**Kick-off: robotic pool cleaner**

Owners of private pools want the floor, walls and waterline cleaned without standing there with a pole. Our dealers ask for a corded robotic cleaner to sell with our fittings. Plan for 60,000 a year.

It must work in pools up to 15 × 6 m and 3 m deep, with the supply standing 3.5 m behind the middle of a long side. It travels at 0.25 m/s or more, draws at least 14 m³/h through its filter and keeps back grit of 0.15 mm. Cycles last two hours, in chlorinated or salt water of 10 to 32 °C, and it dries in full sun. The cable must not wind itself up over a season.

Power comes from our present poolside supply: 30 V DC, 180 W at most, through a keyed three-pin socket. Two contacts carry power and the third data. The supply's switch stops everything. The floating cable is also given: 12 mm over its jacket, 10 mm over its inner sheath, three cores.

One person handles it. It may weigh 12.5 kg dry without the cable and, put away, must fit a shelf space of 600 × 500 × 350 mm. Lifted out full of water it pulls 180 N on the handle. People will also haul it up by the cable, so allow 180 N there too. The owner empties the filter from above, without tools and without turning the machine over. Anything that wears must come off with a screwdriver.

Electrical parts are to be sealed to IP68 at full depth. A 12 mm test finger must not reach the pump's moving parts.

Direct cost should stay under 240 euros, cable included, supply excluded. We are moulders of pool fittings: our largest press clamps 8 MN, and our toolroom does not build unscrewing or collapsing cores. Other trades' work is bought in.

The designer's answer:

The hard case is the wall. On the floor the machine only has to roll and suck. On a wall it must carry its own weight in water by friction, and something has to press it there.

**Holding on to a wall**

I let the pump do the pressing. Water enters underneath, passes the filters and leaves through the top as a jet. A 72 mm duct with a 24 mm hub leaves 3,620 mm². At 16.5 m³/h, or 4.6 l/s, the water leaves at 1.27 m/s and pushes back with 4.6 × 1.27 = 5.8 N. A 100 mm duct would be easier on the pump, but at the brief's 14 m³/h it gives only 2 N. The narrow duct gives 4.2 N at that flow.

So the flooded robot must weigh almost nothing. Foam fills two floats in the handle, and four blocks of about 0.05 l inside the tracks trim it to an estimated 0.4 kg in water, or 4 N. Hanging still asks for a friction coefficient of 4/5.8 = 0.7, so each roller half wears a ring of PVA foam, 114 mm across and 34 mm wide. Less foam and a stronger jet would be the other way, but twice the thrust takes 2.8 times the pump's estimated 67 W, or 190 W, more than the supply gives.

Everything that can trap air needs a way out. The rollers have six 9 mm holes at each end, and the brush tunnel, handle legs and top strip are vented.

**Steering and driving**

One drive motor would save money but could not steer, and a 15 × 6 m floor would be covered by chance. I use two, one for each side. Each turns a toothed track that drives a front and a rear roller half, so every roller is split in the middle. The axles stand 360 mm apart.

At 0.25 m/s a 114 mm ring turns at 42 rpm. Through 22 and 16 teeth the motor needs 58 rpm, so I buy 24 V gearmotors of 65 rpm and 3 N m. They give 47 rpm and 0.28 m/s. At the rings each side can push 3 × 22/16 / 0.057 = 72 N. Drag and weight in water come to about 10 N, so grip is the limit (a wall climbed at this speed asks for a friction of 10/5.8 = 1.7), and the spare torque goes into bending brushes and turning wet plain bearings.

The pull in the track is 3 / 0.02815 = 107 N. A sprung tensioner on each side adds parts and labour that the 240 euros can do without. Instead the track is hard TPU, moulded 0.8% short and stretched on with about 70 N. At rated torque the slack run keeps 70 − 107/2 = 16.5 N. At the 4.5 N m peak it goes loose, and only tooth depth stops it jumping. So the drives' current limit must come down until they give under 2 × 70 × 0.02815 = 3.9 N m. Stretched TPU also relaxes, and below 54 N the run is loose even at rated torque: the tension left after a season must be measured, and a tensioner added if it is less.

Each pulley runs on a plastic 17 × 35 × 10 ball bearing on the side plate. A loose stainless hexagonal pin couples it to the motor, so small misalignment does no harm. The track's middle lies 8.5 mm inboard of the bearing's, so pin and shaft still carry a share of the two runs' pull, up to 160 N at peak torque. Even the whole of it, 49 mm out from the motor's pilot, would be 160 × 49 / 50 = 157 MPa in the 8 mm shaft. 316 yields at about 205 MPa, but the shaft turns under this load, so fatigue at its flats must be worked out, and the lip seals must be tested under that load.

A third brush between the rollers scrubs what they leave. Its own motor would need another seal and another driver. Gears of 16, 28 and 11 teeth take it from the left pulley at 95 rpm, twice the rollers' speed. Its blades reach 1.5 mm past the rings' plane.

**One dry box**

Three separately sealed motors would mean three housings and wet wiring between them. One box, 85 × 262 mm inside its flange, holds both gearmotors end to end, with the upright pump motor between them and 5 mm to spare on each side. The board lies on its lid. Each shaft has two lip seals, and the lid squeezes a 3 mm O-ring by 22%. Box and lid are glass-filled PBT, with 3.5 mm walls in the box. A metal cooling plate would add cost and another joint to seal, so I leave it out. I estimate that 27 W of losses warm the air inside by 30 K.

The pump motor gives 85 W at 2,800 rpm. The water itself takes 0.0046 × 5,000 = 23 W at 0.05 bar, which leaves room for a simple moulded impeller. With everything at its rating the demand is 113 + 60 + 15 = 188 W, more than the supply gives, so the controller slows the pump to stay under 6 A.

**Dirt out from above**

A bag underneath is cheap, but the owner would have to turn the machine over. Two cartridges stand fore and aft of the motor box under hinged lids and lift straight out. Each has two panels of 100 µm polyester mesh; the four have about 0.13 m² open. Rubber flaps keep the dirt in when the pump stops. Ribs in the bays, one at one end and a pair at the other, let a cartridge in one way only.

**The waterline**

There the handle's floats lie level on the surface. Each pivot can be latched at either end of an 80 mm travel. One forward and one aft sets the handle 12° askew, so the robot hangs at a slant and creeps along the wall.

For lifting, 180 N in the middle of the grip between pivots about 400 mm apart gives 18 N m. The grip is an upturned channel, 36 × 25 mm with 3 mm walls, and sees 20 MPa. Its walls run on as spars along the float cradles, where I estimate 30 MPa at the corners.

**Shells and tooling**

At this volume nearly everything is moulded. A one-piece shell with its side skirts would cover 458 × 420 mm and need 7.7 MN at 40 MPa, too close to our press, and the wheels could not go on from the side. So I split it into chassis, top frame, two side plates and two lids. The chassis' whole envelope, 0.174 m², needs at most 7.0 MN.

The shells that the sun reaches are ASA; the chassis behind them is ABS. Gears and wheels are acetal, roller cores PP, the roller brushes and the third brush TPE. Side slides form the chassis' wheel posts and arms. No moulding has a thread: screws form their own in plain bosses, and the threaded cable fittings are bought. Roller axles are stainless bar.

**The cable**

It enters the top strip through an M32 gland rated at 200 N. The gland takes a 36 mm spanner, so it sits with its nut in a 3 mm plate, which four screws hold to the strip between two cross ribs. A new cable comes with gland and plate on it. The plug below can slide 4 mm, so it takes no pull. A swivel with slip rings in the floating cable lets out the twist. The sheath runs uncut into both its ends and is potted there.

**Assembly and service**

Drain valves, third brush and the closed, air-tested motor box go into the chassis first, then the top frame with its handle, the impeller and the grille. Wheels, pulleys, rollers and tracks follow from the sides and below. The side plates, four screws each, lock them all in. Cartridges, lids and cable come last. To reach the running gear the owner removes a side plate. With both plates and both tracks off a roller snaps out downward; its rings then slip off and the brush mats unbutton.

**Check against the brief**

- Pool size: met. The farthest corner is 12.1 m from the supply, plus 3 m of depth; the cable is 18 m.
- Floor, walls and waterline: to be tested, above all the friction of 0.7, which must be higher still by what the close vanes under the duct (see the test finger) take of the thrust. Climbing at full speed, with its 1.7, can't be counted on: the robot must climb slower, with less drag. The speed that grip allows is to be worked out, and the buyer asked whether it will do.
- Speed: met on the floor, 0.28 m/s at rated motor speed; not shown on walls.
- Flow: 16.5 m³/h is an estimate, to be tested.
- Grit: missed in part. The 0.1 mm mesh stops it, but a cartridge can lift 1 mm against its lid, and then a gap of 0.2 to 0.6 mm round its throat lets some past; how much is to be tested. A soft lip round each throat must close that gap at any lift, though the cartridge will then pull out more stiffly. The lip's length and thickness are to be worked out and tried, so that a hand still lifts the cartridge. A clogged panel sees 170 N at 0.05 bar, or 43 N on each barb; to be tested. A blocked pump gives more, so its shut-off pressure is to be measured and the barbs sized for it.
- Twist-free cable: to be tested over a season's cycles.
- Supply: met, by limiting the pump.
- Mass: met, 11.2 kg.
- Shelf space: met, about 500 × 446 × 287 mm with the handle folded down. That leaves the cable 63 mm above its gland to bend over.
- Handle, 180 N: to be tested at the cradle corners.
- Cable, 180 N: the gland is rated for it; I estimate 17 MPa in the strip and 13 MPa in the gland's plate, to be tested together with the swivel's weld and potting.
- Emptying: met, by hand from above.
- Service: met for brushes, rings, tracks and wheels, and for the cable, which comes off with its gland's plate; missed for the shaft seals, which are pressed in. Each pair of seals must sit in a carrier screwed to the motor box, which adds joints to the IP68 test. How the carriers' screws and O-rings fit between box and tub, and under the duct, is to be worked out.
- IP68 at 3 m: to be tested.
- Two hours at 32 °C: about 62 °C in the box, to be tested. A thermistor slows the motors above 70 °C.
- Chlorine, salt and sun: to be tested. The latch and catch springs are 304, the weakest metal here; salt water pits it, so they must be of 316.
- Test finger: met at the grille, whose gaps are at most 10 mm, with the nearest moving part 15 mm below its face, deeper than the 12 mm or so that a finger's tapered tip goes in. Under the duct the blades turn only 3 mm above the vanes, and a finger's tip is tapered, so it could reach them through gaps of 11 mm. The 48 vanes there leave at most 3.6 mm. The tip, rounded to a radius of 2 mm, goes 2 − √(2² − 1.8²) = 1.1 mm past them and stops short of the blades' circle: met by this sum, to be tested with the finger. Between the vanes the water has about 2,400 mm², two thirds of the duct. That costs some flow and, by its square, thrust on the wall, so flow and grip are to be tested with these vanes in place.
- Press and cores: met.
- 240 euros: not costed, so not shown; parts and labour must be priced before release.

One nuisance remains. Lowered dead level, the robot can keep some 0.4 l of air, enough to float it, so the owner has to rock it as it goes in. Where the air collects must be found and vented.

The model that follows does not yet have the throat lips, the seal carriers, the 316 springs, the lower current limit or the last vents. All hold up its release for tooling.

design.py (build123d, millimetres) builds the pieces and their assembly, and ends with product, the parts list, where each made piece names the folder of its shop programs. Its other words: bodies: what moves as one, the first standing still; joins: how the copies of a body hold; joints: a tree, each at 0 in the pose drawn; after: joints that move first; holds_by: the pair that keeps a setting, or hand, or load; stops: copies that meet at the end of a range; couples: gears, screws, belts and cables; rolls: how it runs on the floor; springs: their two ends; cables: drawn only; order: each copy with the way it comes from, and how far; show: about six seconds of the product at work; comes_out: pulls right out; along: threaded on before the wire is fixed; in_place: wound, tied or threaded where it sits; limbs: a latch, tab or flap that bends as part of its piece; yearly: how many are made in a year; spec: the ratings, loads, sizes and flows of such a product; drives: what moves each axis. Part 1 of 3:

FILE: design.py
"""Sizes are in the chassis' own axes: nose at -X, left side at -Y. ROBOT turns it nose first toward -y."""
import math
from functools import cache

from build123d import *


# Mouldings
WALL, SKIN = 3.0, 2.5  # loaded walls, covers
DRAFT, LEAST_DRAFT = 1.0, 0.6
PLAY = 0.3  # on the diameter of moulded running fits
PRESS, LAND = 0.06, 2.8  # interference, and the length of a seat that has no draft
PILOT, CLEAR = 3.3, 4.6  # for 4.2 thread-forming screws
SMALL_PILOT, SMALL_CLEAR = 2.8, 3.9  # for 3.5 thread-forming screws
BOSS_D = 9.0

# Rollers
HALF_BASE, AXLE_Z = 180.0, 57.0
RING_D, RING_WALL, RING_WIDTH, RING_Y = 114.0, 4.0, 34.0, 120.0
FIN_D, FIN_ROWS, TAB_PITCH, TAB_WIDTH, TAB_SLANT = 116.0, 12, 12.0, 9.0, 30.0  # the blades stand 1 beyond the rings, and bend on the wall
SEAM_TABS, SEAM_TAB, SEAM_SLIT = 5, (7.0, 16.0, 3.0), 1.0  # SEAM_TAB: neck, head, depth of each
BRUSH_Y, STRETCH = (5.5, 157.5), 0.55
CORE_D, CORE_DRAFT, CORE_KEYS = 50.0, 0.8, 4  # at the drum
DRUM_D, DRUM_Y = 86.0, (158.0, 169.5)
DISC_D, DISC_Y = 78.0, 2.5
FLOOD_D, FLOOD_HOLES, WHEEL_FLOOD_R, DISC_FLOOD_R = 9.0, 6, 15.5, 13.0  # the rollers fill and drain through both ends
WHEEL_TEETH, FLANGE_D, FLANGE_Y = 22, 80.0, (191.0, 193.5)
SPIGOT, DOG = 12.0, 6.5  # depth of the end wheel and the centre disc in the core, and of the dogs that turn it
AXLE_D, AXLE_Y = 8.0, 196.0
JOURNAL_D, JOURNAL_TAPER, JOURNAL_HEAD_D, JOURNAL_Y = 14.0, 0.35, 26.0, (172.0, 198.0)

# Tracks and gearing
TRACK_Y, TRACK_WALL, NEUTRAL, TRACK_TEETH = (170.0, 190.0), 3.0, 1.0, 96  # NEUTRAL: the pitch line's depth in the band
TRACK_SHORT = 0.8  # off every wheel's radius: the loop is moulded 0.8% short and stretched on with 70 N
TRACK_TOOTH, CLEAT = (6.4, 4.0, 2.5), (8.0, 5.0, 6.0)  # root, tip, height
MODULE, STUB, SHIFT, BACKLASH = 3.0, 0.8, 0.25, 0.5
PULLEY_TEETH, IDLER_TEETH, PINION_TEETH = 16, 28, 11
DRIVE_Z, GEAR_Y, PINION_Y = 158.0, 162.0, (161.5, 167.5)  # the pinion ends short of the track's lane
IDLER_Z = DRIVE_Z - MODULE * (PULLEY_TEETH + IDLER_TEETH) / 2
THIRD_Z = IDLER_Z - MODULE * (IDLER_TEETH + PINION_TEETH) / 2
PULLEY_R = MODULE * (PULLEY_TEETH / 2 + STUB + SHIFT)
WHEEL_R = (PULLEY_R + NEUTRAL) * WHEEL_TEETH / PULLEY_TEETH - NEUTRAL
PULLEY_FLANGE_D, BEARING = 60.0, (17.0, 35.0, 10.0)  # bearing size 6003
BEARING_Y = FLANGE_Y[1] - BEARING[2]
HEX_AF, HEX_BODY_D, HEX_Y = 12.0, 15.0, (144.0, 179.0)
GUIDE_X, GUIDE_Z, GUIDE_D, GUIDE_Y, HUB_D = 70.0, 142.0, 57.0, (164.5, 193.5), 36.0
POST_D, POST_Y = 20.0, 194.0
THIRD_D, THIRD_BLADES, THIRD_Y, THIRD_TUBE, STUB_D = 70.0, 8, 156.0, 12.0, 15.0  # its blades reach 1.5 past the rings' plane
BLOCK_X = (72.0, 114.0)  # the blocks trim the flooded robot to 0.4 kg in water

# Chassis
FLOOR_Z, RIM_Z, TUB_X, TUB_Y, TUB_TOP = 14.0, 121.0, 119.0, 160.0, 192.0
TUNNEL_X, TUNNEL_Z = 38.0, 70.5
TUNNEL_VENT_D, TUNNEL_VENT_Z = 8.0, TUNNEL_Z - 4.2  # lets the air out of the tunnel's crown at both ends
LEDGE_Z, ARM_Y, ARM_TOP = 26.0, (194.3, 197.7), 90.0
ARM_SCREW, ARM_BOSS_Y = (134.0, 66.0), (184.0, 201.0)
BAY_X, INLET, INLET_Y, THROAT_Z = 85.5, (26.0, 170.0), 25.0, 30.0
DRAIN_Y, DRAIN_D = -112.0, 44.0
BAY_RIB, BAY_RIB_Y, BAY_RIB_Z = 3.8, 134.0, (108.0, 142.0)  # a cartridge's guides: root, edge, and the ramp at the top
BAY_KEYS = {-1: 0.0, 1: 6.0}  # one rib at one end, a pair at the other, so that a cartridge goes in one way only
EAR, MOUNT = (127.0, 120.0), (48.0, 149.0)  # screws of the top frame and of the motor unit

# Side plate
PLATE_Y, PLATE_RIM_Y, HOOD_Y, HOOD_Z, CREASE_Z, FACET = 210.0, 198.5, 170.0, 120.0, 58.0, 4.5
PLATE_HOLES, PLATE_HOLE_Z = (-136, -68, 0, 68, 136), 22.0
PLATE = [(0, 14), (229, 14, 43), (229, 102, 44), (132, 106, 24), (103, 177, 34), (42, 186, 40), (20, 205, 30), (0, 205)]

# Top frame, lids and guards
TOP_Z, STRIP_X, STRIP_EDGE_Z, CHEEK_Y = 254.0, 56.0, 240.5, 163.5
CHEEK_FOOT = [(0, 188), (18, 188), (40, 166), (92, 166), (100, RIM_Z), (178, RIM_Z)]
CHEEK_TOP = [(178, 134), (163, 136), (144, 153), (127, 183), (118, 192), (100, 210), (76, 219), (72, 240), (STRIP_X, STRIP_EDGE_Z)]
BAY_WALL_X, BAY_WALL_Z = 117.0, 185.0
DUCT_D, DUCT_Z, GRILLE, GRILLE_R, GRILLE_SCREW_Y = 72.0, 216.0, (46.0, -66.0, 48.0), 12.0, -54.0
CABLE_D, CABLE_Y = 12.0, 80.0
ANCHOR_D, ANCHOR_AF, ANCHOR_HEIGHT, ANCHOR_NUT = 32.0, 36.0, 30.0, (41.0, 7.0)  # cable gland M32 x 1.5
ANCHOR_PLATE, ANCHOR_SCREW, ANCHOR_Z = (32.0, 27.0), (26.0, 21.0), TOP_Z + WALL  # the plate's half sizes, its screws, and its top, on which the gland stands
BEAM_X, BEAM_Z, VENT = 49.6, 227.0, (4.0, 244.0)  # VENT: width, sill
CROSS_RIB_X = 44.5  # the ribs under the strip end short of its beams, so that the air between them reaches the vent
HINGE, HINGE_D, HINGE_PIN, KNUCKLE_Y, KNUCKLE_R = (193.5, 131.0), 4.0, 24.0, (145.0, 156.0), 4.2
LID_LUG, LID_LUG_Y, LID_OPEN = 2.6, (143.0, 158.0), 90.0
LID_Y, LID_EDGE_X, LID_FOOT_Z, LID_ROUND, LID_GAP = 168.5, 56.8, 129.0, 14.0, 0.5
DECK_X = HINGE[0] - (HINGE[1] - LID_FOOT_Z) - 0.05  # the foot of the open lid stops against the deck's lip
LID_MIDDLE = [(201, 118), (201, 132), (196, 165), (180, 197), (151, 227), (108, 248), (58, 254), (40, 254)]
LID_SIDE = [(201, 118), (201, 132), (190, 162), (171, 190), (143, 219), (104, 243), (58, 252), (40, 253)]
SKIRT = [(186, LID_FOOT_Z), (180, 122, 5), (160, 122, 10), (138, 146, 40), (121, 177, 60), (95, 204, 20), (68, 212, 8), (64, 234, 5), (LID_EDGE_X, 235)]
POCKET_X, POCKET_Y, POCKET_Z, CATCH_TRAVEL, CATCH_SCREW = 98.0, 24.0, 236.0, 6.0, (70.0, 14.0)
CATCH_X, CATCH_SEAT_X, CATCH_SPRING_Z = (60.0, 90.0), 78.0, 240.0
GUARD = [(140, RIM_Z), (203, RIM_Z, 25), (217, 112)]
GUARD_SCREW = (147.0, 90.0)

# Handle: across it, and along the leg from the pivots
PIVOT_X, PIVOT_Z, FOLD = 40.0, 238.0, 84.5  # FOLD: from upright
SPAN, LEG_Y, COVER_Y = 446.0, 200.0, 211.0
CRADLE_Y, CRADLE_SPLIT, UPPER_SCREW = SPAN / 6, 189.0, 146.0
CRADLE = [(0, 153, 60), (76, 181, 11), (75.7, 203, 22), (63, 217, 2), (53.5, 206.5)]
CRADLE_ROOM = [(0, 155.6, 58), (73.6, 182.7, 8.6), (73.3, 202, 19), (63, 213.4, 2), (55, 204.8), (0, 204.8)]
NOTCH = [(36, 194, 10), (0, 194)]
FLOAT = [(0, 156.3, 57), (72.9, 183.3, 8), (72.7, 200, 7), (53, 203.6), (0, 243, 84)]
FLOAT_FACE = [(0, 161, 55), (67, 186, 5), (66, 194, 4), (52, 203.6), (0, 242.4, 82)]
FLOAT_NOSE = [(0, 194.5), (35.5, 194.5, 8), (47.5, 203.2), (0, 237.8, 75)]
SEAM_Y, LAP, SNAP, DISH_Z, DISH = 202.0, 14.0, (14.0, 9.0), 223.0, (20.0, 22.0, 11.0)  # DISH: half width, length, depth
LEG = [(0, -20), (19, -20, 13), (22.5, 163), (0, 158)]
GRIP, GRIP_Z = 18.0, (168.0, 193.0)
SPAR, SPAR_Y = 4.0, (88.0, 165.0)  # root, and where its top edge falls to the cradle's floor
RECESS, RECESS_Y = (55.8, 60.4), (CRADLE_Y + 6, COVER_Y - 3)
PIVOT_D, PIVOT_HEAD_D, PIVOT_TIP_D, PIVOT_KEY = 12.0, 17.0, 7.0, 6.0
RAIL_Y, RAIL_Z, RAIL_SCREW, RAIL_PILOT = 186.0, 208.0, (44.0, 217.0), (7.2, 1.4)
LATCH_TRAVEL, LATCH_X, SHELF_Z, LATCH_SPRING_Y = 11.0, 28.5, PIVOT_Z + 2, 171.0
LATCH_FOOT_Z = RAIL_Z + SKIN + LATCH_TRAVEL + 0.2
BUTTON_X, BUTTON_Y, BUTTON_HEIGHT, STEM_Y = 17.0, 177.0, 9.0, 170.5

# Motor unit
BOX_X, BOX_Y, BOX_Z, BOX_WALL, BOX_RIM = 42.5, 131.0, (82.5, 201.5), 3.5, 11.5
BOX_LID, GROOVE, O_RING = 4.0, (3.9, 2.35), 3.0
BOX_SCREWS = [(s * 48.5, y) for s in (-1, 1) for y in range(-120, 121, 48)] + [(x, s * 137) for s in (-1, 1) for x in (-18, 18)]
MOTOR_Y, MOTOR_D, MOTOR_LENGTH, MOTOR_FLANGE, MOTOR_HOLES = 126.0, 52.0, 90.0, 60.0, 24.0
PUMP_D, PUMP_LENGTH, PUMP_HOLES = 62.0, 96.0, 16.0
PUMP_Z = BOX_Z[1] - BOX_WALL
SHAFT_D, SHAFT_FLAT, SHAFT_Y, MOTOR_PILOT_D = 8.0, 3.0, 155.0, 12.0
SEAL, SEAL_Y, SEAL_Z = (16.0, 5.0), 133.0, 203.0  # lip seals 8 x 16 x 5, in pairs
TURRET_Z, SOCKET_D, SOCKET_AF, SOCKET_BORE, SOCKET_HEIGHT, CABLE_PLUG_TOP = 214.0, 20.0, 24.0, 16.0, 17.0, 25.0  # the cable's socket, M20 x 1.5
VANES, VANE_R = 48, (36.5, 41.0)  # their gaps stay under 4, the thickness of the test finger's tip
IMPELLER_D, IMPELLER_Z, IMPELLER_HUB_D, BLADES, BLADE_RISE = 70.0, (218.0, 236.0), 24.0, 4, 14.0
BOARD, BOARD_CORNER, BOARD_AT, BOARD_HOLES = (66.0, 96.0, 1.6), 2.0, (0.0, 74.0, 90.0), (28.0, 43.0)
SACHET, SACHET_Y = (50.0, 60.0, 14.0), -80.0

# Filters
CARTRIDGE_X, CARTRIDGE_HEIGHT = (27.5, 18.5), 164.0
CARTRIDGE_TOP = POCKET_Z - SKIN - 1 - THROAT_Z  # a cartridge floats: the shut lid holds it down by its handle
PANEL_Z, PANEL_DEPTH, PANEL_RIM, PANEL_TAB, MESH_Z, MESH = 87.3, 9.8, 3.1, (30.0, 9.0), 8.0, 0.4  # depths count from the panel's outer face
RING, TONGUE, TONGUE_Z, TONGUE_DRAFT = 3.4, (132.0, 77.6, 2.6), (2.2, 7.5), 4.0  # TONGUE: half width and half height of its centre line, and its root
BARB_Y, BARB_Z, BARB_WIDTH, BARBS = 85.0, 3.6, 10.0, {-1: 1.8, 1: 2.5}  # BARBS: their heights, below and above
LOOP = (20.0, 2.0, 4.5)  # width, thickness, thumb lip
CHANNEL_Y, CHANNEL_Z, CHANNEL_MOUTH = 142.0, (13.0, 33.0, 95.0), 8.0
PANEL_LEAN = math.degrees(math.atan2(CARTRIDGE_X[0] - CARTRIDGE_X[1], CARTRIDGE_HEIGHT))
FLAP_Z, FLAP_TAB_X, FLAP_TAB_PITCH, FLAP_ROOT, FLAP_LIFT = 19.0, 12.0, 70.0, 9.0, 60.0

# Cable fittings
SWIVEL_D, SWIVEL_LENGTH, SWIVEL_NOSE_D, SWIVEL_NOSE = 28.0, 112.0, 19.0, 28.0
SLIP_RING, ROTOR_D, SPINDLE_D, GRIP_BUSH, NECK_D = (22.0, 30.0), 8.0, 17.0, (14.0, 12.0), 12.0
SWIVEL_GROOVE = (20.3, 2.7)  # for an O-ring 17 x 2
WELD_RIDGE, GATE_FLAT = 0.4, 0.5  # height of the housing's energy director, and depth of the flat that sinks the spindle's gate
SWIVEL_AT, SWIVEL_WAY = (-249, 554, 227), (-3, 24, -19)
SHEATH_D, BUOY, BUOY_Z = 10.0, (32.0, 62.0), 277.0  # the cable's black inner sheath, bared of its foamed jacket on both sides of the swivel
PLUG_AT = (-284, 872, 16)

SIDES = (Plane.XZ, Plane.XZ.rotated((0, 0, 180)))  # left, right: along the travel, up, outward
HALVES = (Location(), Rot(0, 0, 180))


def both(half):
    """A whole outline from its right half."""
    return [*half, *[(-p[0], *p[1:]) for p in half[::-1] if p[0]]]


def rect(u0, u1, v0, v1, r=0):
    return [(u0, v0, r), (u1, v0, r), (u1, v1, r), (u0, v1, r)]


def four(u, v):
    return [(s * u, t * v) for s in (-1, 1) for t in (-1, 1)]


def polar(r, degrees, centre=(0, 0)):
    return centre[0] + r * math.cos(math.radians(degrees)), centre[1] + r * math.sin(math.radians(degrees))


def hexagon(flats, centre=(0, 0)):
    return [polar(flats / math.sqrt(3), 60 * k, centre) for k in range(6)]


def lean(depth, draft=LEAST_DRAFT):
    return abs(depth) * math.tan(math.radians(draft))


def outline(corners, plane=Plane.XY, inset=0.0):
    """A sketch through corners (u, v) or (u, v, radius), moved inward by inset."""
    points = [Vector(*c[:2]) for c in corners]
    hand = math.copysign(1, sum(a.cross(b).Z for a, b in zip(points, points[1:] + points[:1])))
    bends = []
    for k, point in enumerate(points):
        come, go = (point - points[k - 1]).normalized(), (points[(k + 1) % len(points)] - point).normalized()
        turn = math.atan2(come.cross(go).Z, come.dot(go))
        if abs(turn) < 1e-6:
            continue
        left = Vector(0, 0, 1).cross(come + go).normalized()
        point += left * (hand * inset / math.cos(turn / 2))
        radius = corners[k][2] if len(corners[k]) > 2 else 0
        radius = radius and max(radius - inset * hand * math.copysign(1, turn), 0.3)
        reach = radius * abs(math.tan(turn / 2))
        bends.append((point - come * reach, point + left * math.copysign(radius / math.cos(turn / 2) - radius, turn), point + go * reach))
    edges = []
    for (start, middle, end), after in zip(bends, bends[1:] + bends[:1]):
        if start != end:
            edges.append(Edge.make_three_point_arc(start, middle, end))
        edges.append(Edge.make_line(end, after[0]))
    return plane * Face(Wire(edges))


def prism(corners, plane, start, end, draft=0.0, inset=0.0):
    """A solid that has its outline at start and narrows by the draft toward end."""
    foot = outline(corners, plane.offset(start), inset)
    if not draft:
        return Solid.extrude(foot, plane.z_dir * (end - start))
    return Solid.make_loft([foot.outer_wire(), outline(corners, plane.offset(end), inset + lean(end - start, draft)).outer_wire()], ruled=True)


def pad(corners, plane, start, end, draft=0.0, inset=0.0, mode=Mode.ADD):
    add(prism(corners, plane, start, end, draft, inset), mode=mode)


def pocket(corners, plane, start, end, draft=0.0, inset=0.0):
    pad(corners, plane, start, end, draft, inset, Mode.SUBTRACT)


def cone(d, plane, spot, start, end, draft=0.0):
    foot = Plane(plane.from_local_coords((*spot, start)), plane.x_dir, plane.z_dir * math.copysign(1, end - start))
    depth = abs(end - start)
    return Solid.make_cone(d / 2, d / 2 - lean(depth, draft), depth, foot) if draft else Solid.make_cylinder(d / 2, depth, foot)


def bosses(d, plane, spots, start, end, draft=DRAFT):
    add([cone(d, plane, spot, start, end, draft) for spot in spots])


def holes(d, plane, spots, start, end, draft=0.0):
    add([cone(d, plane, spot, start, end, draft) for spot in spots], mode=Mode.SUBTRACT)


def turned(corners, mode=Mode.ADD):
    """Revolves an outline (radius, height) about Z."""
    revolve(outline(corners, Plane.XZ), Axis.Z, mode=mode)


def ring_of(solid, count, mode=Mode.ADD, first=0.0):
    add([solid.rotate(Axis.Z, first + 360 * k / count) for k in range(count)], mode=mode)


def gear_outline(teeth, shift, z, inset):
    """Involute stub teeth of 20 degrees, the first one on +X."""
    pitch, angle = MODULE * teeth / 2, math.radians(20)
    base, tip, root = pitch * math.cos(angle), pitch + MODULE * (STUB + shift) - inset, pitch - MODULE * (STUB + 0.25 - shift) - inset
    thick = MODULE * (math.pi / 2 + 2 * shift * math.tan(angle)) - BACKLASH / 2 - 2 * inset

    def flank(r, side, middle):
        roll = math.acos(min(base / r, 1))
        return (*polar(r, middle + side * math.degrees(thick / (2 * pitch) + math.tan(angle) - angle - math.tan(roll) + roll)), z)

    edges, step, waist = [], 360 / teeth, (max(root, base) + tip) / 2
    for k in range(teeth):
        rise, fall = ([flank(r, side, k * step) for r in (root, waist, tip)] for side in (-1, 1))
        edges += [Edge.make_three_point_arc(*rise), Edge.make_line(rise[2], fall[2]), Edge.make_three_point_arc(*fall[::-1]),
            Edge.make_line(fall[0], flank(root, -1, (k + 1) * step))]
    return Wire(edges)


def gear(teeth, shift, start, end, draft=LEAST_DRAFT):
    add(Solid.make_loft([gear_outline(teeth, shift, start, 0), gear_outline(teeth, shift, end, lean(end - start, draft))], ruled=True))


def d_bore(start, end):
    """The socket for an 8 mm shaft with a flat."""
    return cone(SHAFT_D + 0.1, Plane.XY, (0, 0), end, start, -LEAST_DRAFT) - prism(rect(SHAFT_FLAT + 0.05, SHAFT_D, -SHAFT_D, SHAFT_D), Plane.XY, end, start, LEAST_DRAFT)


def flood_holes(r, first, start, end):
    holes(FLOOD_D, Plane.XY, [polar(r, first + 360 * k / FLOOD_HOLES) for k in range(FLOOD_HOLES)], start, end)


CENTRE = [(0, 0)]
GUIDES = [(-GUIDE_X, GUIDE_Z), (GUIDE_X, GUIDE_Z)]
ARM_SCREWS = [(s * ARM_SCREW[0], ARM_SCREW[1]) for s in (-1, 1)]
RAIL_SCREWS = [(s * RAIL_SCREW[0], RAIL_SCREW[1]) for s in (-1, 1)]
CATCH_SCREWS = [(CATCH_SCREW[0], s * CATCH_SCREW[1]) for s in (-1, 1)]
ANCHOR_SCREWS = [(x, CABLE_Y + y) for x, y in four(*ANCHOR_SCREW)]
MOTOR_SCREWS = [(u, DRIVE_Z + v) for u, v in four(MOTOR_HOLES, MOTOR_HOLES)]
BOARD_SCREWS = [(BOARD_AT[0] + u, BOARD_AT[1] + v) for u, v in four(*BOARD_HOLES)]
TUB_FOOT_X = TUB_X - lean(RIM_Z - FLOOR_Z, DRAFT)
CLIP = [(TUB_X - 2, RIM_Z), (TUB_X, RIM_Z), (HALF_BASE + 11, AXLE_Z + 8), (HALF_BASE + 11, AXLE_Z - 9, 3), (HALF_BASE + 4.6, AXLE_Z - 9), (HALF_BASE + 4.1, AXLE_Z + 4.1, 4),
        (HALF_BASE - 4.1, AXLE_Z + 4.1, 4), (HALF_BASE - 4.6, AXLE_Z - 9), (TUB_X - 2, AXLE_Z - 20)]


TOWER_Z = BOX_Z[0] - BOX_LID - 14


def tower(s):
    """A hollow pillar under a foot of the motor unit."""
    return rect(TUNNEL_X + 0.4, MOUNT[0] + 7.5, s * (MOUNT[1] - 7.5), s * (TUB_Y - 0.5))


def bay_rib(x, s):
    """Leads a cartridge's channel down to the inlet; its ramp centres the cartridge across the bay."""
    ramp = [(s * BAY_RIB_Y, BAY_RIB_Z[0]), (s * (TUB_Y - WALL), BAY_RIB_Z[1]), (s * BAY_RIB_Y, BAY_RIB_Z[1])]
    rib = prism(rect(x - BAY_RIB / 2, x + BAY_RIB / 2, s * BAY_RIB_Y, s * (TUB_Y - 0.5)), Plane.XY, FLOOR_Z + 2, BAY_RIB_Z[1], LEAST_DRAFT)
    return rib - prism(ramp, Plane.YZ, x - BAY_RIB, x + BAY_RIB)


def make_chassis():  # The tub, with the inlets, the tunnel of the third brush, and on each side the wheel posts and roller arms
    with BuildPart() as chassis:
        for side in SIDES:
            pad(both([(0, FLOOR_Z), (TUB_FOOT_X, FLOOR_Z, 6), (TUB_X, RIM_Z), (113, RIM_Z), (105, 176, 10), (60, 176), (30, TUB_TOP, 10), (0, TUB_TOP)]), side,
                TUB_Y - 5, TUB_Y)
        pocket(both([(0, FLOOR_Z), (TUB_Y - 2.3 - lean(TUB_TOP - FLOOR_Z), FLOOR_Z), (TUB_Y - 2.3, TUB_TOP), (0, TUB_TOP)]), Plane.YZ, -TUB_X - 1, TUB_X + 1)
        tunnel = both([(0, 0), (TUNNEL_X + 0.4, 0), (TUNNEL_X - 1.5, TUNNEL_Z, 34), (0, TUNNEL_Z)])
        with BuildPart():
            pad(both([(0, FLOOR_Z), (TUB_FOOT_X, FLOOR_Z, 6), (TUB_X, RIM_Z), (TUB_X - WALL, RIM_Z), (TUB_FOOT_X - WALL, FLOOR_Z + WALL, 3), (0, FLOOR_Z + WALL)]),
                Plane.XZ, -TUB_Y, TUB_Y)
            pad(tunnel, Plane.XZ, 2 - TUB_Y, TUB_Y - 2, inset=-WALL)
            split(bisect_by=Plane.XY.offset(FLOOR_Z))
        with BuildPart(mode=Mode.SUBTRACT):
            pad(tunnel, Plane.XZ, -TUB_Y, TUB_Y)
            pad(rect(-50, 50, SKIN - TUB_Y, TUB_Y - SKIN), Plane.XY, FLOOR_Z - 1, TUNNEL_Z + 1, LEAST_DRAFT, mode=Mode.INTERSECT)
        for half in HALVES:
            floor, end = Plane(half), Plane(half * Plane.XZ.location)
            inlet = rect(BAY_X - INLET[0] / 2, BAY_X + INLET[0] / 2, INLET_Y - INLET[1] / 2, INLET_Y + INLET[1] / 2, 3)
            pad(inlet, floor, THROAT_Z, FLOOR_Z + 1, -DRAFT, inset=-SKIN)
            pocket(inlet, floor, THROAT_Z, FLOOR_Z, -DRAFT)
            drain = (BAY_X, DRAIN_Y)
            with BuildPart(mode=Mode.SUBTRACT):
                bosses(DRAIN_D, floor, [drain], FLOOR_Z, FLOOR_Z + WALL, 0)
                pocket(rect(BAY_X - 2, BAY_X + 2, DRAIN_Y - DRAIN_D, DRAIN_Y + DRAIN_D), floor, FLOOR_Z, FLOOR_Z + WALL)
                pocket(rect(BAY_X - DRAIN_D, BAY_X + DRAIN_D, DRAIN_Y - 2, DRAIN_Y + 2), floor, FLOOR_Z, FLOOR_Z + WALL)
                holes(12, floor, [drain], FLOOR_Z, FLOOR_Z + WALL)
            holes(5, floor, [drain], FLOOR_Z, FLOOR_Z + WALL)
            with BuildPart():  # the clip between the roller halves
                pad(CLIP, end, -2, 2)
                pad(rect(100, 200, -2, 2), floor, RIM_Z, AXLE_Z - 21, LEAST_DRAFT, mode=Mode.INTERSECT)
            for s in (-1, 1):
                pad(rect(TUB_X - 2, EAR[0] - 3, s * EAR[1] - 1.2, s * EAR[1] + 1.2), floor, RIM_Z, RIM_Z - 17, DRAFT)
                pad(tower(s), floor, FLOOR_Z, TOWER_Z, DRAFT)
                pocket(tower(s), floor, FLOOR_Z, TOWER_Z - WALL, DRAFT, WALL)
                add([half * bay_rib(BAY_X + x, s) for x in sorted({-BAY_KEYS[s], BAY_KEYS[s]})])
        bosses(BOSS_D, Plane.XY, four(*EAR), RIM_Z, RIM_Z - 17)
        holes(PILOT, Plane.XY, four(*EAR), RIM_Z, RIM_Z - 15)
        seat = BOX_Z[0] - BOX_LID
        bosses(BOSS_D, Plane.XY, four(*MOUNT), seat, TOWER_Z - 1, -DRAFT)
        holes(PILOT, Plane.XY, four(*MOUNT), seat, TOWER_Z)
        add([half * chassis_side() for half in HALVES])
        for side in SIDES:
            holes(18, side, [(0, DRIVE_Z)], TUB_Y - 5, TUB_Y + 2)
            holes(STUB_D + PLAY, side, [(0, THIRD_Z)], TUB_Y - 5, TUB_Y + 2)
            holes(TUNNEL_VENT_D, side, [(0, TUNNEL_VENT_Z)], TUB_Y - 5, TUB_Y + 2)
    return chassis.part


@cache
def chassis_side():
    """What stands out from the tub's left wall."""
    side, wall = SIDES[0], TUB_Y - 1
    with BuildPart() as arm:
        seat = JOURNAL_D / 2 + 0.1
        pad([(TUB_X - 3, LEDGE_Z), (150, LEDGE_Z, 10), (HALF_BASE - 14, AXLE_Z - 14, 3), (HALF_BASE + 14, AXLE_Z - 14), (HALF_BASE + 30, AXLE_Z - 20, 5),
            (HALF_BASE + 36, ARM_TOP, 30), (TUB_X - 3, ARM_TOP)], side, *ARM_Y)
        pocket([(-ARM_Y[0], ARM_SCREW[1]), (-ARM_Y[0] - lean(50), ARM_SCREW[1] + 50), (-TUB_Y, ARM_SCREW[1]), (-ARM_Y[0] - lean(50), ARM_SCREW[1] - 50)], Plane.YZ, 100, 220)
        holes(2 * seat, side, [(HALF_BASE, AXLE_Z)], TUB_Y, PLATE_Y)
        holes(FLOOD_D - 2, side, [(HALF_BASE, AXLE_Z + WHEEL_FLOOD_R + 2)], TUB_Y, PLATE_Y)  # lets the air out of the roller
        pocket([(HALF_BASE + u, AXLE_Z + v) for u, v in both([(0, 0), (seat - 0.5, 0), (seat - 0.5, -5), (seat + 2, -15), (0, -15)])], side, TUB_Y, PLATE_Y)
        pocket(rect(HALF_BASE + 11, HALF_BASE + 13, AXLE_Z - 20, AXLE_Z + 14, 0.9), side, TUB_Y, PLATE_Y)  # frees the seat's outer finger
        pad([(24, LEDGE_Z), (TUB_X - 1.5, LEDGE_Z), (TUB_X - 0.8, ARM_SCREW[1]), (TUB_X - 1.2, ARM_TOP), (TUB_X - 4.5, ARM_TOP), (TUB_X - 4.5, LEDGE_Z + 3.4, 1.5),
            (24, LEDGE_Z + 3.4)], side, wall, ARM_Y[1], LEAST_DRAFT)
        for z in (ARM_SCREW[1] - 6, ARM_TOP - 3):
            pad(rect(TUB_X - 22, TUB_X - 3, z, z + 2.4), side, wall, TUB_Y + 26, LEAST_DRAFT)
        pad(rect(BLOCK_X[0] - 2.4, BLOCK_X[0] - 0.2, LEDGE_Z + 10, LEDGE_Z + 28), side, wall, TUB_Y + 8, DRAFT)
        bosses(BOSS_D, side, [ARM_SCREW], ARM_BOSS_Y[0], ARM_BOSS_Y[1], 0)
        holes(PILOT, side, [ARM_SCREW], ARM_BOSS_Y[1], ARM_BOSS_Y[0] + 2)
        guide = Plane(side.location * Pos(GUIDE_X, GUIDE_Z))
        bosses(BOSS_D, guide, CENTRE, POST_Y, wall, -LEAST_DRAFT)
        for u, v in ((14, 1.2), (1.2, 14)):  # four prongs for the hub
            pad(rect(-u, u, -v, v), guide, wall, TUB_Y + 7, DRAFT)
        holes(PILOT + 0.15, guide, CENTRE, POST_Y, TUB_Y, LEAST_DRAFT)
        mirror(about=Plane.YZ)
        bosses(POST_D, side, [(0, IDLER_Z)], wall, POST_Y, LEAST_DRAFT)
        bosses(POST_D + 5, side, [(0, IDLER_Z)], wall, GEAR_Y - 0.3)
        holes(POST_D - 5, side, [(0, IDLER_Z)], POST_Y, TUB_Y, LEAST_DRAFT)
        pocket(rect(-1.2, 1.2, IDLER_Z - POST_D, IDLER_Z + POST_D), side, POST_Y, POST_Y - 12, DRAFT)
        bosses(STUB_D + 6, side, [(0, THIRD_Z)], wall, GEAR_Y - 0.8)
    return arm.part


def plate_body(inset):
    with BuildPart() as body:
        pad(both(PLATE), Plane.XY, HOOD_Y - inset, PLATE_Y - inset, DRAFT, inset)
        fillet(body.faces().sort_by(Axis.Z)[-1].edges(), 7 - inset)
        pocket([(CREASE_Z + 44, PLATE_Y - inset + FACET), (CREASE_Z - 88, PLATE_Y - inset - 2 * FACET), (CREASE_Z - 88, PLATE_Y + 10)], Plane.YZ, -240, 240)
    return body.part


def make_side_plate():
    """Along the travel, up, outward."""
    inner = PLATE_Y - 1
    with BuildPart() as plate:
        add(plate_body(0))
        add(plate_body(SKIN), mode=Mode.SUBTRACT)
        pocket([(0, PLATE_RIM_Y), (HOOD_Z, PLATE_RIM_Y), (HOOD_Z + 6, HOOD_Y - 1), (0, HOOD_Y - 1)], Plane.YZ, -240, 240)
        with BuildPart():  # ribs
            for x in (-112, -36, 36, 112):
                pad(rect(x - 0.8, x + 0.8, 0, 210), Plane.XY, inner, PLATE_Y - 8, LEAST_DRAFT)
            for z in (84, 112):
                pad(rect(-230, 230, z - 0.8, z + 0.8), Plane.XY, inner, PLATE_Y - 8, LEAST_DRAFT)
            for cross in (rect(-36, 36, DRIVE_Z - 0.8, DRIVE_Z + 0.8), rect(-0.8, 0.8, IDLER_Z, 210)):  # they take the track's pull on the pulley's boss
                pad(cross, Plane.XY, inner, FLANGE_Y[1] + 1.5, LEAST_DRAFT)
            rollers = [(s * HALF_BASE, AXLE_Z) for s in (-1, 1)]  # a collar locks each journal in its open seat, and a ring keeps it on the axle
            bosses(JOURNAL_HEAD_D + 4.4, Plane.XY, rollers, JOURNAL_Y[1] + 0.2, inner, -DRAFT)
            holes(JOURNAL_HEAD_D + 1, Plane.XY, rollers, JOURNAL_Y[1] + 0.2, inner, DRAFT)
            bosses(JOURNAL_HEAD_D - 6, Plane.XY, rollers, JOURNAL_Y[1] + SKIN + 0.2, inner, -DRAFT)
            holes(JOURNAL_HEAD_D - 9, Plane.XY, rollers, JOURNAL_Y[1], inner, DRAFT)
            add(plate_body(1), mode=Mode.INTERSECT)
        bosses(HUB_D - 2 * SKIN - 0.8, Plane.XY, GUIDES, POST_Y - 3, inner, -DRAFT)  # pegs in the guide wheels' hubs
        holes(HUB_D - 2 * SKIN - 4.4, Plane.XY, GUIDES, POST_Y - 3, PLATE_Y - SKIN, LEAST_DRAFT)
        for x, z in GUIDES:
            for s in (-1, 1):
                pad(rect(x + s * 14.5, x + s * 21, z - 0.8, z + 0.8), Plane.XY, inner, GUIDE_Y[1] + 3, LEAST_DRAFT)
        for spots, seat in ((GUIDES, POST_Y), (ARM_SCREWS, ARM_BOSS_Y[1])):
            bosses(13.5, Plane.XY, spots, seat, inner, -DRAFT)
            holes(9.5, Plane.XY, spots, seat + SKIN, PLATE_Y, -DRAFT)
            holes(CLEAR, Plane.XY, spots, seat, PLATE_Y)
        holes(5, Plane.XY, [(x, PLATE_HOLE_Z) for x in PLATE_HOLES], PLATE_RIM_Y, PLATE_Y)
        pulley, idler, third = [(0, DRIVE_Z)], [(0, IDLER_Z)], [(0, THIRD_Z)]
        bosses(BEARING[0] + 3, Plane.XY, pulley, FLANGE_Y[1], inner, -DRAFT)
        bosses(BEARING[0] - PLAY / 2, Plane.XY, pulley, BEARING_Y + 0.5, FLANGE_Y[1], 0)  # a slip fit: the inner ring stands still, and the plate must come off by hand
        holes(BEARING[0] - 4, Plane.XY, pulley, BEARING_Y, PLATE_Y - SKIN, LEAST_DRAFT)
        chamfer(plate.edges().filter_by(GeomType.CIRCLE).filter_by(lambda e: abs(e.radius - (BEARING[0] - PLAY / 2) / 2) < 0.01).sort_by(Axis.Z)[0], 0.6)
        bosses(POST_D + 4.4, Plane.XY, idler, TRACK_Y[1] + 1.5, inner, -LEAST_DRAFT)  # steadies the post and keeps the large wheel on it
        holes(POST_D, Plane.XY, idler, TRACK_Y[1] + 1.5, PLATE_Y - SKIN, LEAST_DRAFT)
        bosses(8, Plane.XY, third, TRACK_Y[0] - 0.5, PLATE_Y - 4, -LEAST_DRAFT)  # keeps the third brush's end in
        holes(5, Plane.XY, third, TRACK_Y[0] - 0.5, PLATE_Y - 5.5, LEAST_DRAFT)
    return plate.part


KNUCKLE = [(DECK_X - 2.7, RIM_Z), (DECK_X, RIM_Z), (DECK_X - 0.07, HINGE[1] - KNUCKLE_R), (HINGE[0] + KNUCKLE_R, HINGE[1] - KNUCKLE_R, 4),
    (HINGE[0] + KNUCKLE_R, HINGE[1] + KNUCKLE_R, 4), (DECK_X - 2.4, HINGE[1] + KNUCKLE_R, 4)]
LIP = [(DECK_X - 2.7, RIM_Z), (DECK_X, RIM_Z), (DECK_X - 0.1, HINGE[1] - 1.2), (HINGE[0] + KNUCKLE_R, HINGE[1] - 1.2), (HINGE[0] + KNUCKLE_R, HINGE[1] + 1.2, 1),
    (DECK_X - SKIN, HINGE[1] + 1.2, 2)]  # shuts the gap under a lid
LIP_Y = LID_LUG_Y[0] - 2
BEAD = [*CHEEK_TOP[:-1], *[(x - 1.7, z - 1.7) for x, z in CHEEK_TOP[-2::-1]]]  # shuts the gap beside a lid, so that the pump draws through the filters
GRILLE_PLATE = rect(-GRILLE[0], GRILLE[0], *GRILLE[1:], GRILLE_R)
AIR_VENT = rect(-VENT[0] / 2, VENT[0] / 2, DUCT_D / 2 - 3, GRILLE[2] + SKIN + 1)  # the air under the strip leaves through the duct


def make_top_frame():
    """The strip between the lids with the pump's duct, the cheeks, and a deck over each roller."""
    cheek, deck, under = CHEEK_Y - 3.8, RIM_Z + SKIN, TOP_Z - SKIN
    with BuildPart() as frame:
        for side in SIDES:
            pad(both(CHEEK_FOOT + CHEEK_TOP + [(STRIP_X - 0.2, TOP_Z, 5), (0, TOP_Z)]), side, cheek, CHEEK_Y)
        pocket(both([(0, RIM_Z), (cheek + lean(TOP_Z - RIM_Z), RIM_Z), (cheek, TOP_Z), (0, TOP_Z)]), Plane.YZ, -BAY_WALL_X - 1, BAY_WALL_X + 1)
        for s in (-1, 1):
            pocket(both([(0, RIM_Z), (cheek + 0.3, RIM_Z), (cheek + 0.3 + lean(80), RIM_Z + 80), (0, RIM_Z + 80)]), Plane.YZ, s * (BAY_WALL_X + 1), s * DECK_X)
        pad(both([(0, under), (STRIP_X - SKIN - 0.2, under, SKIN), (STRIP_X - SKIN, STRIP_EDGE_Z), (STRIP_X, STRIP_EDGE_Z), (STRIP_X - 0.2, TOP_Z, 5), (0, TOP_Z)]),
            Plane.XZ, -CHEEK_Y, CHEEK_Y)
        for half in HALVES:
            end, foot = Plane(half * Plane.XZ.location), BAY_WALL_X + lean(BAY_WALL_Z - RIM_Z)
            pad([(foot, RIM_Z), (DECK_X - 1, RIM_Z), (DECK_X - 1, deck), (foot + SKIN, deck, 2), (BAY_WALL_X + SKIN, BAY_WALL_Z), (BAY_WALL_X, BAY_WALL_Z)], end, -CHEEK_Y, CHEEK_Y)
            for s in (-1, 1):
                middle = s * sum(KNUCKLE_Y) / 2
                with BuildPart():  # a gusset from the hinge to the bay's wall
                    pad(rect(BAY_WALL_X + 1.5, HINGE[0] - 3, middle - 1.4, middle + 1.4), Plane(half), deck - 1, BAY_WALL_Z, LEAST_DRAFT)
                    pocket([(HINGE[0], HINGE[1] + 2), (BAY_WALL_X, HINGE[1] + 22), (BAY_WALL_X, TOP_Z), (HINGE[0], TOP_Z)], end, -CHEEK_Y, CHEEK_Y)
                pad(KNUCKLE, end, s * KNUCKLE_Y[0], s * KNUCKLE_Y[1])
                holes(HINGE_D + PLAY, end, [HINGE], s * KNUCKLE_Y[0], s * KNUCKLE_Y[1], -LEAST_DRAFT)
                add(half * (prism(BEAD, Plane.XZ, s * CHEEK_Y, s * LID_Y, DRAFT, 0.1) & lid_body(SKIN + LID_GAP)))
            pad(LIP, end, -LIP_Y, LIP_Y)
        holes(CLEAR, Plane.XY, four(*EAR), RIM_Z, deck)
        bosses(7.5, Plane.XY, four(*GUARD_SCREW), RIM_Z, RIM_Z + 10)
        holes(SMALL_PILOT, Plane.XY, four(*GUARD_SCREW), RIM_Z, RIM_Z + 8.5)
        # the outlet
        pad(GRILLE_PLATE, Plane.XY, under, under - SKIN, inset=-SKIN)
        pad(rect(-BEAM_X, BEAM_X, GRILLE[1] + GRILLE_R / 2, GRILLE[2] - GRILLE_R / 2), Plane.XY, under, under - SKIN)  # the grille's seat runs into both beams
        bosses(DUCT_D + 2 * SKIN + 2 * lean(under - DUCT_Z), Plane.XY, CENTRE, under, DUCT_Z, LEAST_DRAFT)
        holes(DUCT_D, Plane.XY, CENTRE, DUCT_Z, TOP_Z, -LEAST_DRAFT)
        pocket(GRILLE_PLATE, Plane.XY, under, TOP_Z, inset=-0.3)
        screw = [(0, GRILLE_SCREW_Y)]
        bosses(17, Plane.XY, screw, under, TOP_Z - 9)
        bosses(7.5, Plane.XY, screw, TOP_Z - 9, TOP_Z - 19)
        holes(12.6, Plane.XY, screw, under, TOP_Z - 6.5)
        holes(SMALL_PILOT, Plane.XY, screw, under, TOP_Z - 17.5)
        pocket(AIR_VENT, Plane.XY, VENT[1], under)
        # the cable's anchorage: an opening for the nest under the gland's plate, the plate's screws, and two beams that take the pull to the cheeks
        pocket(hexagon(ANCHOR_NUT[0] + 5.4, (0, CABLE_Y)), Plane.XY, under, TOP_Z)
        bosses(BOSS_D, Plane.XY, ANCHOR_SCREWS, under, TOP_Z - 17)
        holes(PILOT, Plane.XY, ANCHOR_SCREWS, TOP_Z, TOP_Z - 15)
        for s in (-1, 1):
            pad(rect(s * BEAM_X - 1.1, s * BEAM_X + 1.1, -cheek - 2, cheek + 2), Plane.XY, under, BEAM_Z, LEAST_DRAFT)
        for y in (CABLE_Y - ANCHOR_NUT[0] / 2 - 4.7, CABLE_Y + ANCHOR_NUT[0] / 2 + 4.7):
            pad(rect(-CROSS_RIB_X, CROSS_RIB_X, y - 1, y + 1), Plane.XY, under, under - 14, LEAST_DRAFT)
        for y in (-120, -92):
            pad(rect(-CROSS_RIB_X, CROSS_RIB_X, y - 0.8, y + 0.8), Plane.XY, under, under - 8, LEAST_DRAFT)
        for side in SIDES:
            holes(CLEAR, side, RAIL_SCREWS, cheek - 1, CHEEK_Y)
            holes(RAIL_PILOT[0] + PLAY / 2, side, RAIL_SCREWS, CHEEK_Y - RAIL_PILOT[1], CHEEK_Y)
    return frame.part


def make_anchor_plate():  # Holds the cable's gland and its nut, so that a screwdriver frees the cable
    u, v = ANCHOR_PLATE
    with BuildPart() as plate:
        pad(rect(-u, u, CABLE_Y - v, CABLE_Y + v, 6), Plane.XY, TOP_Z, ANCHOR_Z, DRAFT)
        fillet(plate.faces().sort_by(Axis.Z)[-1].edges(), 1)
        nest = hexagon(ANCHOR_NUT[0] - PRESS, (0, CABLE_Y))
        pad(nest, Plane.XY, TOP_Z, TOP_Z - ANCHOR_NUT[1], DRAFT, -2.2)
        pocket(nest, Plane.XY, TOP_Z, TOP_Z - LAND)
        pocket(nest, Plane.XY, TOP_Z - LAND, TOP_Z - ANCHOR_NUT[1], -3)
        holes(ANCHOR_D + PLAY, Plane.XY, [(0, CABLE_Y)], TOP_Z, ANCHOR_Z)
        holes(CLEAR, Plane.XY, ANCHOR_SCREWS, TOP_Z, ANCHOR_Z)
    return plate.part


def make_grille():  # The outlet's cover
    under = TOP_Z - SKIN
    with BuildPart() as grille:
        pad(GRILLE_PLATE, Plane.XY, under, TOP_Z)
        bosses(DUCT_D + 0.4, Plane.XY, CENTRE, under, under - 4)
        holes(DUCT_D - 3.6, Plane.XY, CENTRE, under - 4, TOP_Z, DRAFT)
        for r in (5, 14, 24):
            turned([(r, TOP_Z), (r + 1.8, TOP_Z), (r + 1.8, TOP_Z - WALL), (r, TOP_Z - WALL)])
        ring_of(prism(rect(5.5, DUCT_D / 2 - 1, -0.9, 0.9), Plane.XY, TOP_Z - WALL, TOP_Z), 8)
        pocket(AIR_VENT, Plane.XY, under, under - 4, -DRAFT)
        screw = [(0, GRILLE_SCREW_Y)]
        bosses(12, Plane.XY, screw, under, TOP_Z - 6.5)
        holes(8, Plane.XY, screw, TOP_Z, TOP_Z - 4, DRAFT)
        holes(SMALL_CLEAR, Plane.XY, screw, TOP_Z, TOP_Z - 6.5)
    return grille.part


@cache
def lid_body(inset):
    """The lid's dome as a solid: crowned across the robot, with rounded shoulders."""
    def profile(share, y):
        points = [Vector(a[0] + share * (b[0] - a[0]), y, a[1] + share * (b[1] - a[1])) for a, b in zip(LID_MIDDLE, LID_SIDE)]
        steps = [0, 14, 46, 81, 122, 168, 217, 235]
        curve = Edge.make_spline(points, parameters=steps)
        points = [p + Vector(0, inset, 0).cross(curve.tangent_at(p)) * -1 for p in points]
        corner = Vector(points[-1].X, y, points[0].Z)
        return Wire([Edge.make_spline(points, parameters=steps), Edge.make_line(points[-1], corner), Edge.make_line(corner, points[0])])

    with BuildPart() as dome:
        add(Solid.make_loft([profile((y / LID_Y) ** 2, y) for y in (-180, -90, 0, 90, 180)]))
        pad(both([(0, 100), (LID_Y - inset + lean(20), 100), (LID_Y - inset - lean(150), 270), (0, 270)]), Plane.YZ, 0, 250, mode=Mode.INTERSECT)
        fillet(dome.edges().filter_by(lambda e: abs(e.center().Y) > 150 and e.length > 200), LID_ROUND - inset)
    return dome.part


LID_CUT = [(230, LID_FOOT_Z), *SKIRT, (LID_EDGE_X, 280), (0, 280), (0, 90), (230, 90)]
POCKET = rect(40, POCKET_X, -POCKET_Y, POCKET_Y, 4)
LID_LUGS = [s * y for s in (-1, 1) for y in LID_LUG_Y]
PIN_NOTCH = rect(HINGE[0] - 2.3, HINGE[0] + 2.3, HINGE[1] - 5, HINGE[1] + 2.3, 2.2)  # the hinge pin goes in and is drawn out through it


def make_lid():
    """The rear lid; the front one is the same."""
    with BuildPart() as lid:
        add(lid_body(0))
        pocket(POCKET, Plane.XY, POCKET_Z, TOP_Z + 5, -DRAFT)
        with BuildPart(mode=Mode.SUBTRACT):
            add(lid_body(SKIN))
            pocket(POCKET, Plane.XY, POCKET_Z - SKIN, TOP_Z + 5, -DRAFT, -SKIN)
            for y in LID_LUGS:  # a lug on either side of each knuckle
                pocket(rect(HINGE[0] - 5, 210, y - LID_LUG / 2, y + LID_LUG / 2), Plane.XY, HINGE[1] - 5, 200, -LEAST_DRAFT)
            for y in (-70, 70):  # ribs
                add(prism(rect(30, 180, y - 0.45, y + 0.45), Plane.XY, 212, 260, -0.7) - lid_body(8), mode=Mode.SUBTRACT)
        pocket(LID_CUT, Plane.XZ, -200, 200)
        for y in LID_LUGS:
            pad([(HINGE[0] - 4.9, HINGE[1] - 4.9, 4), (HINGE[0] + 4.9, HINGE[1] - 4.9, 2), (HINGE[0] + 4.9, HINGE[1]), (HINGE[0] - 4.9, HINGE[1])], Plane.XZ,
                y - LID_LUG / 2, y + LID_LUG / 2)
        for s in (-1, 1):
            pocket(PIN_NOTCH, Plane.XZ, s * (LID_LUG_Y[1] + 2), s * 200)
        holes(HINGE_D - PRESS, Plane.XZ, [HINGE], -LID_Y, LID_Y)
        for x, y in CATCH_SCREWS:
            pocket(rect(x - 3.7, x + 3.7 + CATCH_TRAVEL, y - 3.7, y + 3.7, 3.6), Plane.XY, POCKET_Z - SKIN - 1, POCKET_Z + 1)
    return lid.part


def make_lid_catch():  # A thumb slider whose tongue lies under the strip's edge
    foot, top, cap = POCKET_Z + 0.1, POCKET_Z + 13, rect(*CATCH_X, 0.3 - POCKET_Y, POCKET_Y - 0.3, 3)
    with BuildPart() as catch:
        pad(cap, Plane.XY, foot, top, DRAFT)
        fillet(catch.faces().sort_by(Axis.Z)[-1].edges(), 2)
        pocket(cap, Plane.XY, foot, top - 2, DRAFT, 2)
        pad([(CATCH_X[0] + 1, foot), (STRIP_X - 3.5, foot), (STRIP_X - 3.5, foot + 3.6, 0.5), (CATCH_X[0] + 1, foot + 3.6)], Plane.XZ, -15, 15)
        pad(rect(CATCH_X[0] + 6, CATCH_X[0] + 8.4, -16, 16, 1), Plane.XY, top - 1, top + 3, 3)
        pad(rect(CATCH_SEAT_X - 2, CATCH_SEAT_X, -5, 5), Plane.XY, top - 1, foot, LEAST_DRAFT)
        for s in (-1, 1):
            pad(rect(CATCH_SEAT_X - 2, CATCH_X[1] - 1, s * 3.4, s * 5), Plane.XY, top - 1, foot, LEAST_DRAFT)
        pocket(rect(CATCH_SEAT_X + 1, CATCH_X[1] + 1, -3.4, 3.4), Plane.XY, foot, CATCH_SPRING_Z + 3.4)
        bosses(7.1, Plane.XY, CATCH_SCREWS, POCKET_Z - SKIN - 0.2, top - 1, -LEAST_DRAFT)
        holes(SMALL_PILOT + 0.15, Plane.XY, CATCH_SCREWS, POCKET_Z - SKIN - 0.2, top - 2, LEAST_DRAFT)
    return catch.part


GUARD_SHEET = [*GUARD, (215.6, 109.9), (202.3, RIM_Z - SKIN, 22.5), (140, RIM_Z - SKIN)]


def make_guard():
    """The flap over a roller."""
    with BuildPart() as guard:
        pad(GUARD_SHEET, Plane.XZ, -LID_Y, LID_Y)
        for s in (-1, 1):
            with BuildPart():
                pad([(185, RIM_Z - 1), (202.7, RIM_Z - 1, 24), (216.4, 111.2), (215, 96, 3), (206, 99)], Plane.XZ, -s * 150, -s * 180)
                pad(rect(170, 230, s * (LID_Y - SKIN), s * LID_Y), Plane.XY, RIM_Z, 90, LEAST_DRAFT, mode=Mode.INTERSECT)
        holes(SMALL_CLEAR, Plane.XY, four(*GUARD_SCREW)[2:], RIM_Z - SKIN, RIM_Z)
    return guard.part


RAIL = rect(-STRIP_X, STRIP_X, RAIL_Z, TOP_Z, 10)


def make_handle_rail():  # The slot in which a handle pivot lies; along the travel, up, outward
    reach = PIVOT_X + PIVOT_D / 2 + 0.9
    with BuildPart() as rail:
        pad(RAIL, Plane.XY, CHEEK_Y, RAIL_Y, DRAFT)
        fillet(rail.faces().sort_by(Axis.Z)[-1].edges(), 3)
        pocket(RAIL, Plane.XY, CHEEK_Y, RAIL_Y - WALL, DRAFT, SKIN)
        pocket(rect(-reach, reach, PIVOT_Z - PIVOT_D / 2 - 0.2, PIVOT_Z + PIVOT_D / 2 + 0.2, PIVOT_D / 2), Plane.XY, RAIL_Y - WALL, RAIL_Y)
        pocket(rect(-BUTTON_X - 0.3, BUTTON_X + 0.3, TOP_Z - 5, TOP_Z + 5), Plane.XY, BUTTON_Y + 0.3, CHEEK_Y, -DRAFT)
        for s in (-1, 1):
            pad(rect(s * 4.5, s * 6.3, RAIL_Z + 1, RAIL_Z + 11), Plane.XY, RAIL_Y - 1, CHEEK_Y + 4, LEAST_DRAFT)
            pad(rect(s * (LATCH_X + 0.3), s * (LATCH_X + 2.3), RAIL_Z + 1, PIVOT_Z - PIVOT_HEAD_D / 2 - 0.5), Plane.XY, RAIL_Y - 1, CHEEK_Y, LEAST_DRAFT)
        bosses(8.6, Plane.XY, RAIL_SCREWS, CHEEK_Y, RAIL_Y - 1, -LEAST_DRAFT)
        bosses(RAIL_PILOT[0], Plane.XY, RAIL_SCREWS, CHEEK_Y, CHEEK_Y - RAIL_PILOT[1], 12)  # pilots, which also take the lift off the screws
        holes(PILOT + 0.15, Plane.XY, RAIL_SCREWS, CHEEK_Y - RAIL_PILOT[1], RAIL_Y - WALL, LEAST_DRAFT)
    return rail.part

def make_handle_latch():  # It bars the slot to above the pivot's axis until the button is pressed, and slides between the cheek and the rail's wall
    back, front, foot = CHEEK_Y + 0.2, RAIL_Y - WALL - 0.2, LATCH_FOOT_Z
    button = rect(-BUTTON_X, BUTTON_X, TOP_Z - 4, TOP_Z + BUTTON_HEIGHT, 2)
    with BuildPart() as latch:
        pad(rect(-LATCH_X, LATCH_X, foot, SHELF_Z, 1), Plane.XY, back, front, LEAST_DRAFT)
        pocket(rect(SKIN - LATCH_X, LATCH_X - SKIN, foot - 1, SHELF_Z - WALL), Plane.XY, back + SKIN, front, -LEAST_DRAFT)  # leaves the shelf and two runners
        pocket([(SHELF_Z - WALL + 1.2, front), (SHELF_Z - WALL - 1, front), (SHELF_Z - WALL - 1, front - 2.2)], Plane.YZ, SKIN - LATCH_X, LATCH_X - SKIN)
        pad(rect(-LATCH_X + 0.5, LATCH_X - 0.5, foot, TOP_Z - SKIN - 0.05), Plane.XY, back, back + SKIN)
        for s in (-1, 1):
            pad(rect(s * 4.5, s * 6.3, SHELF_Z - 8, SHELF_Z - 1), Plane.XY, back, RAIL_Y - 6, LEAST_DRAFT)
        pad(button, Plane.XY, back, BUTTON_Y, DRAFT)
        pocket(button, Plane.XY, back, STEM_Y - 2, DRAFT, 2)
        pocket(rect(-LATCH_X, LATCH_X, SHELF_Z + 1, TOP_Z + BUTTON_HEIGHT - 3.5), Plane.XY, BUTTON_Y, STEM_Y, DRAFT)  # the pivot's head passes under the pressed button
    return latch.part


def make_pivot():  # The cone under its head lets the handle stand on a diagonal; a hex key holds it while its screw is driven
    r, head, seat, tip = PIVOT_D / 2, PIVOT_HEAD_D / 2, RAIL_Y - WALL - 0.5, COVER_Y + SKIN + 0.3
    with BuildPart() as pivot:
        turned([(3, seat - 4), (head, seat - 4), (head, seat - 1.6), (r, seat - 0.8), (r, COVER_Y - 0.8), (r - 0.6, COVER_Y - 0.2), (PIVOT_TIP_D / 2, COVER_Y - 0.2),
            (PIVOT_TIP_D / 2, tip), (SMALL_PILOT / 2, tip), (SMALL_PILOT / 2, COVER_Y - 8), (2.7, COVER_Y - 9)])
        pocket(hexagon(PIVOT_KEY + 0.25), Plane.XY, seat - 4, seat + 2, LEAST_DRAFT)
    return pivot.part


CRADLE_SOLID = both(CRADLE + [(53.5, 200), (0, 200)])
LEG_SCREWS = [(0, UPPER_SCREW), (0, 0)]
LEG_ROOM = both([*LEG[:2], (22.6, 168), (0, 168)])
LEG_RIBS = [rect(-half, half, z - 0.8, z + 0.8) for z, half in ((40, 18.6), (75, 19.3), (110, 20))]


LEG_VENTS = [(0, LEG[0][1] + 6.5), (-11, UPPER_SCREW + 5), (11, UPPER_SCREW + 5)]


def spars(grow=0.0):
    """The grip's two walls, carried on along the floor of a cradle; across, along the leg, outward."""
    root, top = CRADLE_Y + 1, GRIP_Z[1] + grow
    fall = (GRIP_Z[1] - CRADLE_ROOM[0][1]) / (SPAR_Y[1] - SPAR_Y[0])
    edge = [(top, root), (top, SPAR_Y[0] + grow * fall / 2), (top - fall * (SPAR_Y[1] - SPAR_Y[0]), SPAR_Y[1] + grow * fall / 2), (top - fall * (SPAR_Y[1] - SPAR_Y[0]), root)]
    return [prism(rect(s * (GRIP - SPAR - grow), s * (GRIP + grow), 140, top), Plane.XY, root, SPAR_Y[1] + grow, LEAST_DRAFT) & prism(edge, Plane.YZ, -40, 40) for s in (-1, 1)]


def make_handle():
    """Grip, two float cradles and the inner halves of the legs; upright, with the pivots on Y."""
    side, end = SIDES[0], CRADLE_Y + WALL
    with BuildPart() as handle:
        pad(both(LEG), side, LEG_Y - 2, COVER_Y)
        pocket([(-LEG_Y, -20), (-LEG_Y + lean(190), 170), (-LEG_Y + 5, 170), (-LEG_Y + 5, -20)], Plane.YZ, -30, 30)
        fillet(handle.faces().sort_by(SortBy.AREA)[-2:].sort_by(Axis.Y)[-1].edges().filter_by(lambda e: e.center().Z < 150), 4)
        pocket(LEG_ROOM, side, COVER_Y, LEG_Y + 2.2, DRAFT, SKIN)
        for rib in LEG_RIBS:
            pad(rib, side, LEG_Y + 2, COVER_Y - 1, DRAFT)
        bosses(PIVOT_D + 6, side, CENTRE, LEG_Y + 1, COVER_Y)
        holes(PIVOT_D + PLAY - 0.1, side, CENTRE, LEG_Y - 3, COVER_Y, -LEAST_DRAFT)
        bosses(8, side, LEG_SCREWS[:1], LEG_Y + 1, COVER_Y)
        holes(SMALL_PILOT, side, LEG_SCREWS[:1], COVER_Y, LEG_Y + 2)
        pad(CRADLE_SOLID, side, end, COVER_Y)
        pocket(both(CRADLE_ROOM), side, COVER_Y, end, LEAST_DRAFT)
        with BuildPart():
            pad(both(CRADLE + NOTCH), side, CRADLE_Y, end)
            pocket([(-CRADLE_Y, CRADLE_SPLIT), (-CRADLE_Y - lean(40), CRADLE_SPLIT + 40), (0, CRADLE_SPLIT), (-CRADLE_Y - lean(40), CRADLE_SPLIT - 40)], Plane.YZ, -80, 80)
        add([side * (spar & prism(CRADLE_SOLID, Plane.XY, CRADLE_Y, COVER_Y, inset=1)) for spar in spars()])
        holes(4, side, LEG_VENTS, LEG_Y - 3, LEG_Y + WALL)
        for s in (-1, 1):  # the long recess in each rail
            with BuildPart(mode=Mode.SUBTRACT):
                pad(rect(s * RECESS[0], s * RECESS[1], -RECESS_Y[1], -RECESS_Y[0], 1), Plane.XY, 200, 220)
                pocket(both(CRADLE + [(0, CRADLE[-1][1])]), side, CRADLE_Y, COVER_Y, inset=0.7)
        mirror(about=Plane.XZ)
        pad(both([(0, GRIP_Z[0]), (GRIP - 0.3, GRIP_Z[0]), (GRIP, GRIP_Z[1], GRIP_Z[1] - CRADLE_SPLIT), (0, GRIP_Z[1])]), Plane.XZ, -CRADLE_Y - 1, CRADLE_Y + 1)
        for k in range(-3, 3):  # cells under the grip
            pitch = (CRADLE_Y - 1) / 3
            pocket(rect(3 - GRIP, GRIP - 3, k * pitch + 0.8, (k + 1) * pitch - 0.8, 2), Plane.XY, GRIP_Z[0], GRIP_Z[1] - WALL, LEAST_DRAFT)
    return handle.part


def make_leg_cover():
    """The outer half of a leg, with the rim that keeps the float in its cradle; across, along the leg, outward."""
    face = SPAN / 2
    with BuildPart() as cover:
        pad(both([*LEG[:2], (22.5, 161.3, 10), *CRADLE[1:], (53.5, 200), (0, 200)]), Plane.XY, COVER_Y, face, DRAFT)
        fillet(cover.faces().sort_by(Axis.Z)[-1].edges().filter_by(lambda e: e.center().Y < 213 and (e.center().Y < 195 or abs(e.center().X) > 65)), 1.5)
        pocket(both(CRADLE_ROOM), Plane.XY, COVER_Y, face - 2, LEAST_DRAFT)
        pocket(both(FLOAT_FACE), Plane.XY, face - 3, face, inset=-0.5)
        with BuildPart(mode=Mode.SUBTRACT):
            pad(LEG_ROOM, Plane.XY, COVER_Y, face - SKIN, DRAFT, SKIN)
            pocket(CRADLE_SOLID, Plane.XY, COVER_Y, face, -DRAFT)
        for rib in LEG_RIBS:
            pad(rib, Plane.XY, face - 1, COVER_Y + 1, DRAFT)
        for spot, d, hole in zip(LEG_SCREWS, (8.5, 10), (SMALL_CLEAR, PIVOT_TIP_D + PLAY)):
            bosses(d + 4, Plane.XY, [spot], COVER_Y, face - 1, -DRAFT)
            holes(d, Plane.XY, [spot], COVER_Y + SKIN, face, -DRAFT)
            holes(hole, Plane.XY, [spot], COVER_Y, face)
    return cover.part


FLOAT_WALL, CAP_WALL, FLOAT_DRAFT = 2.4, 3.0, 0.8
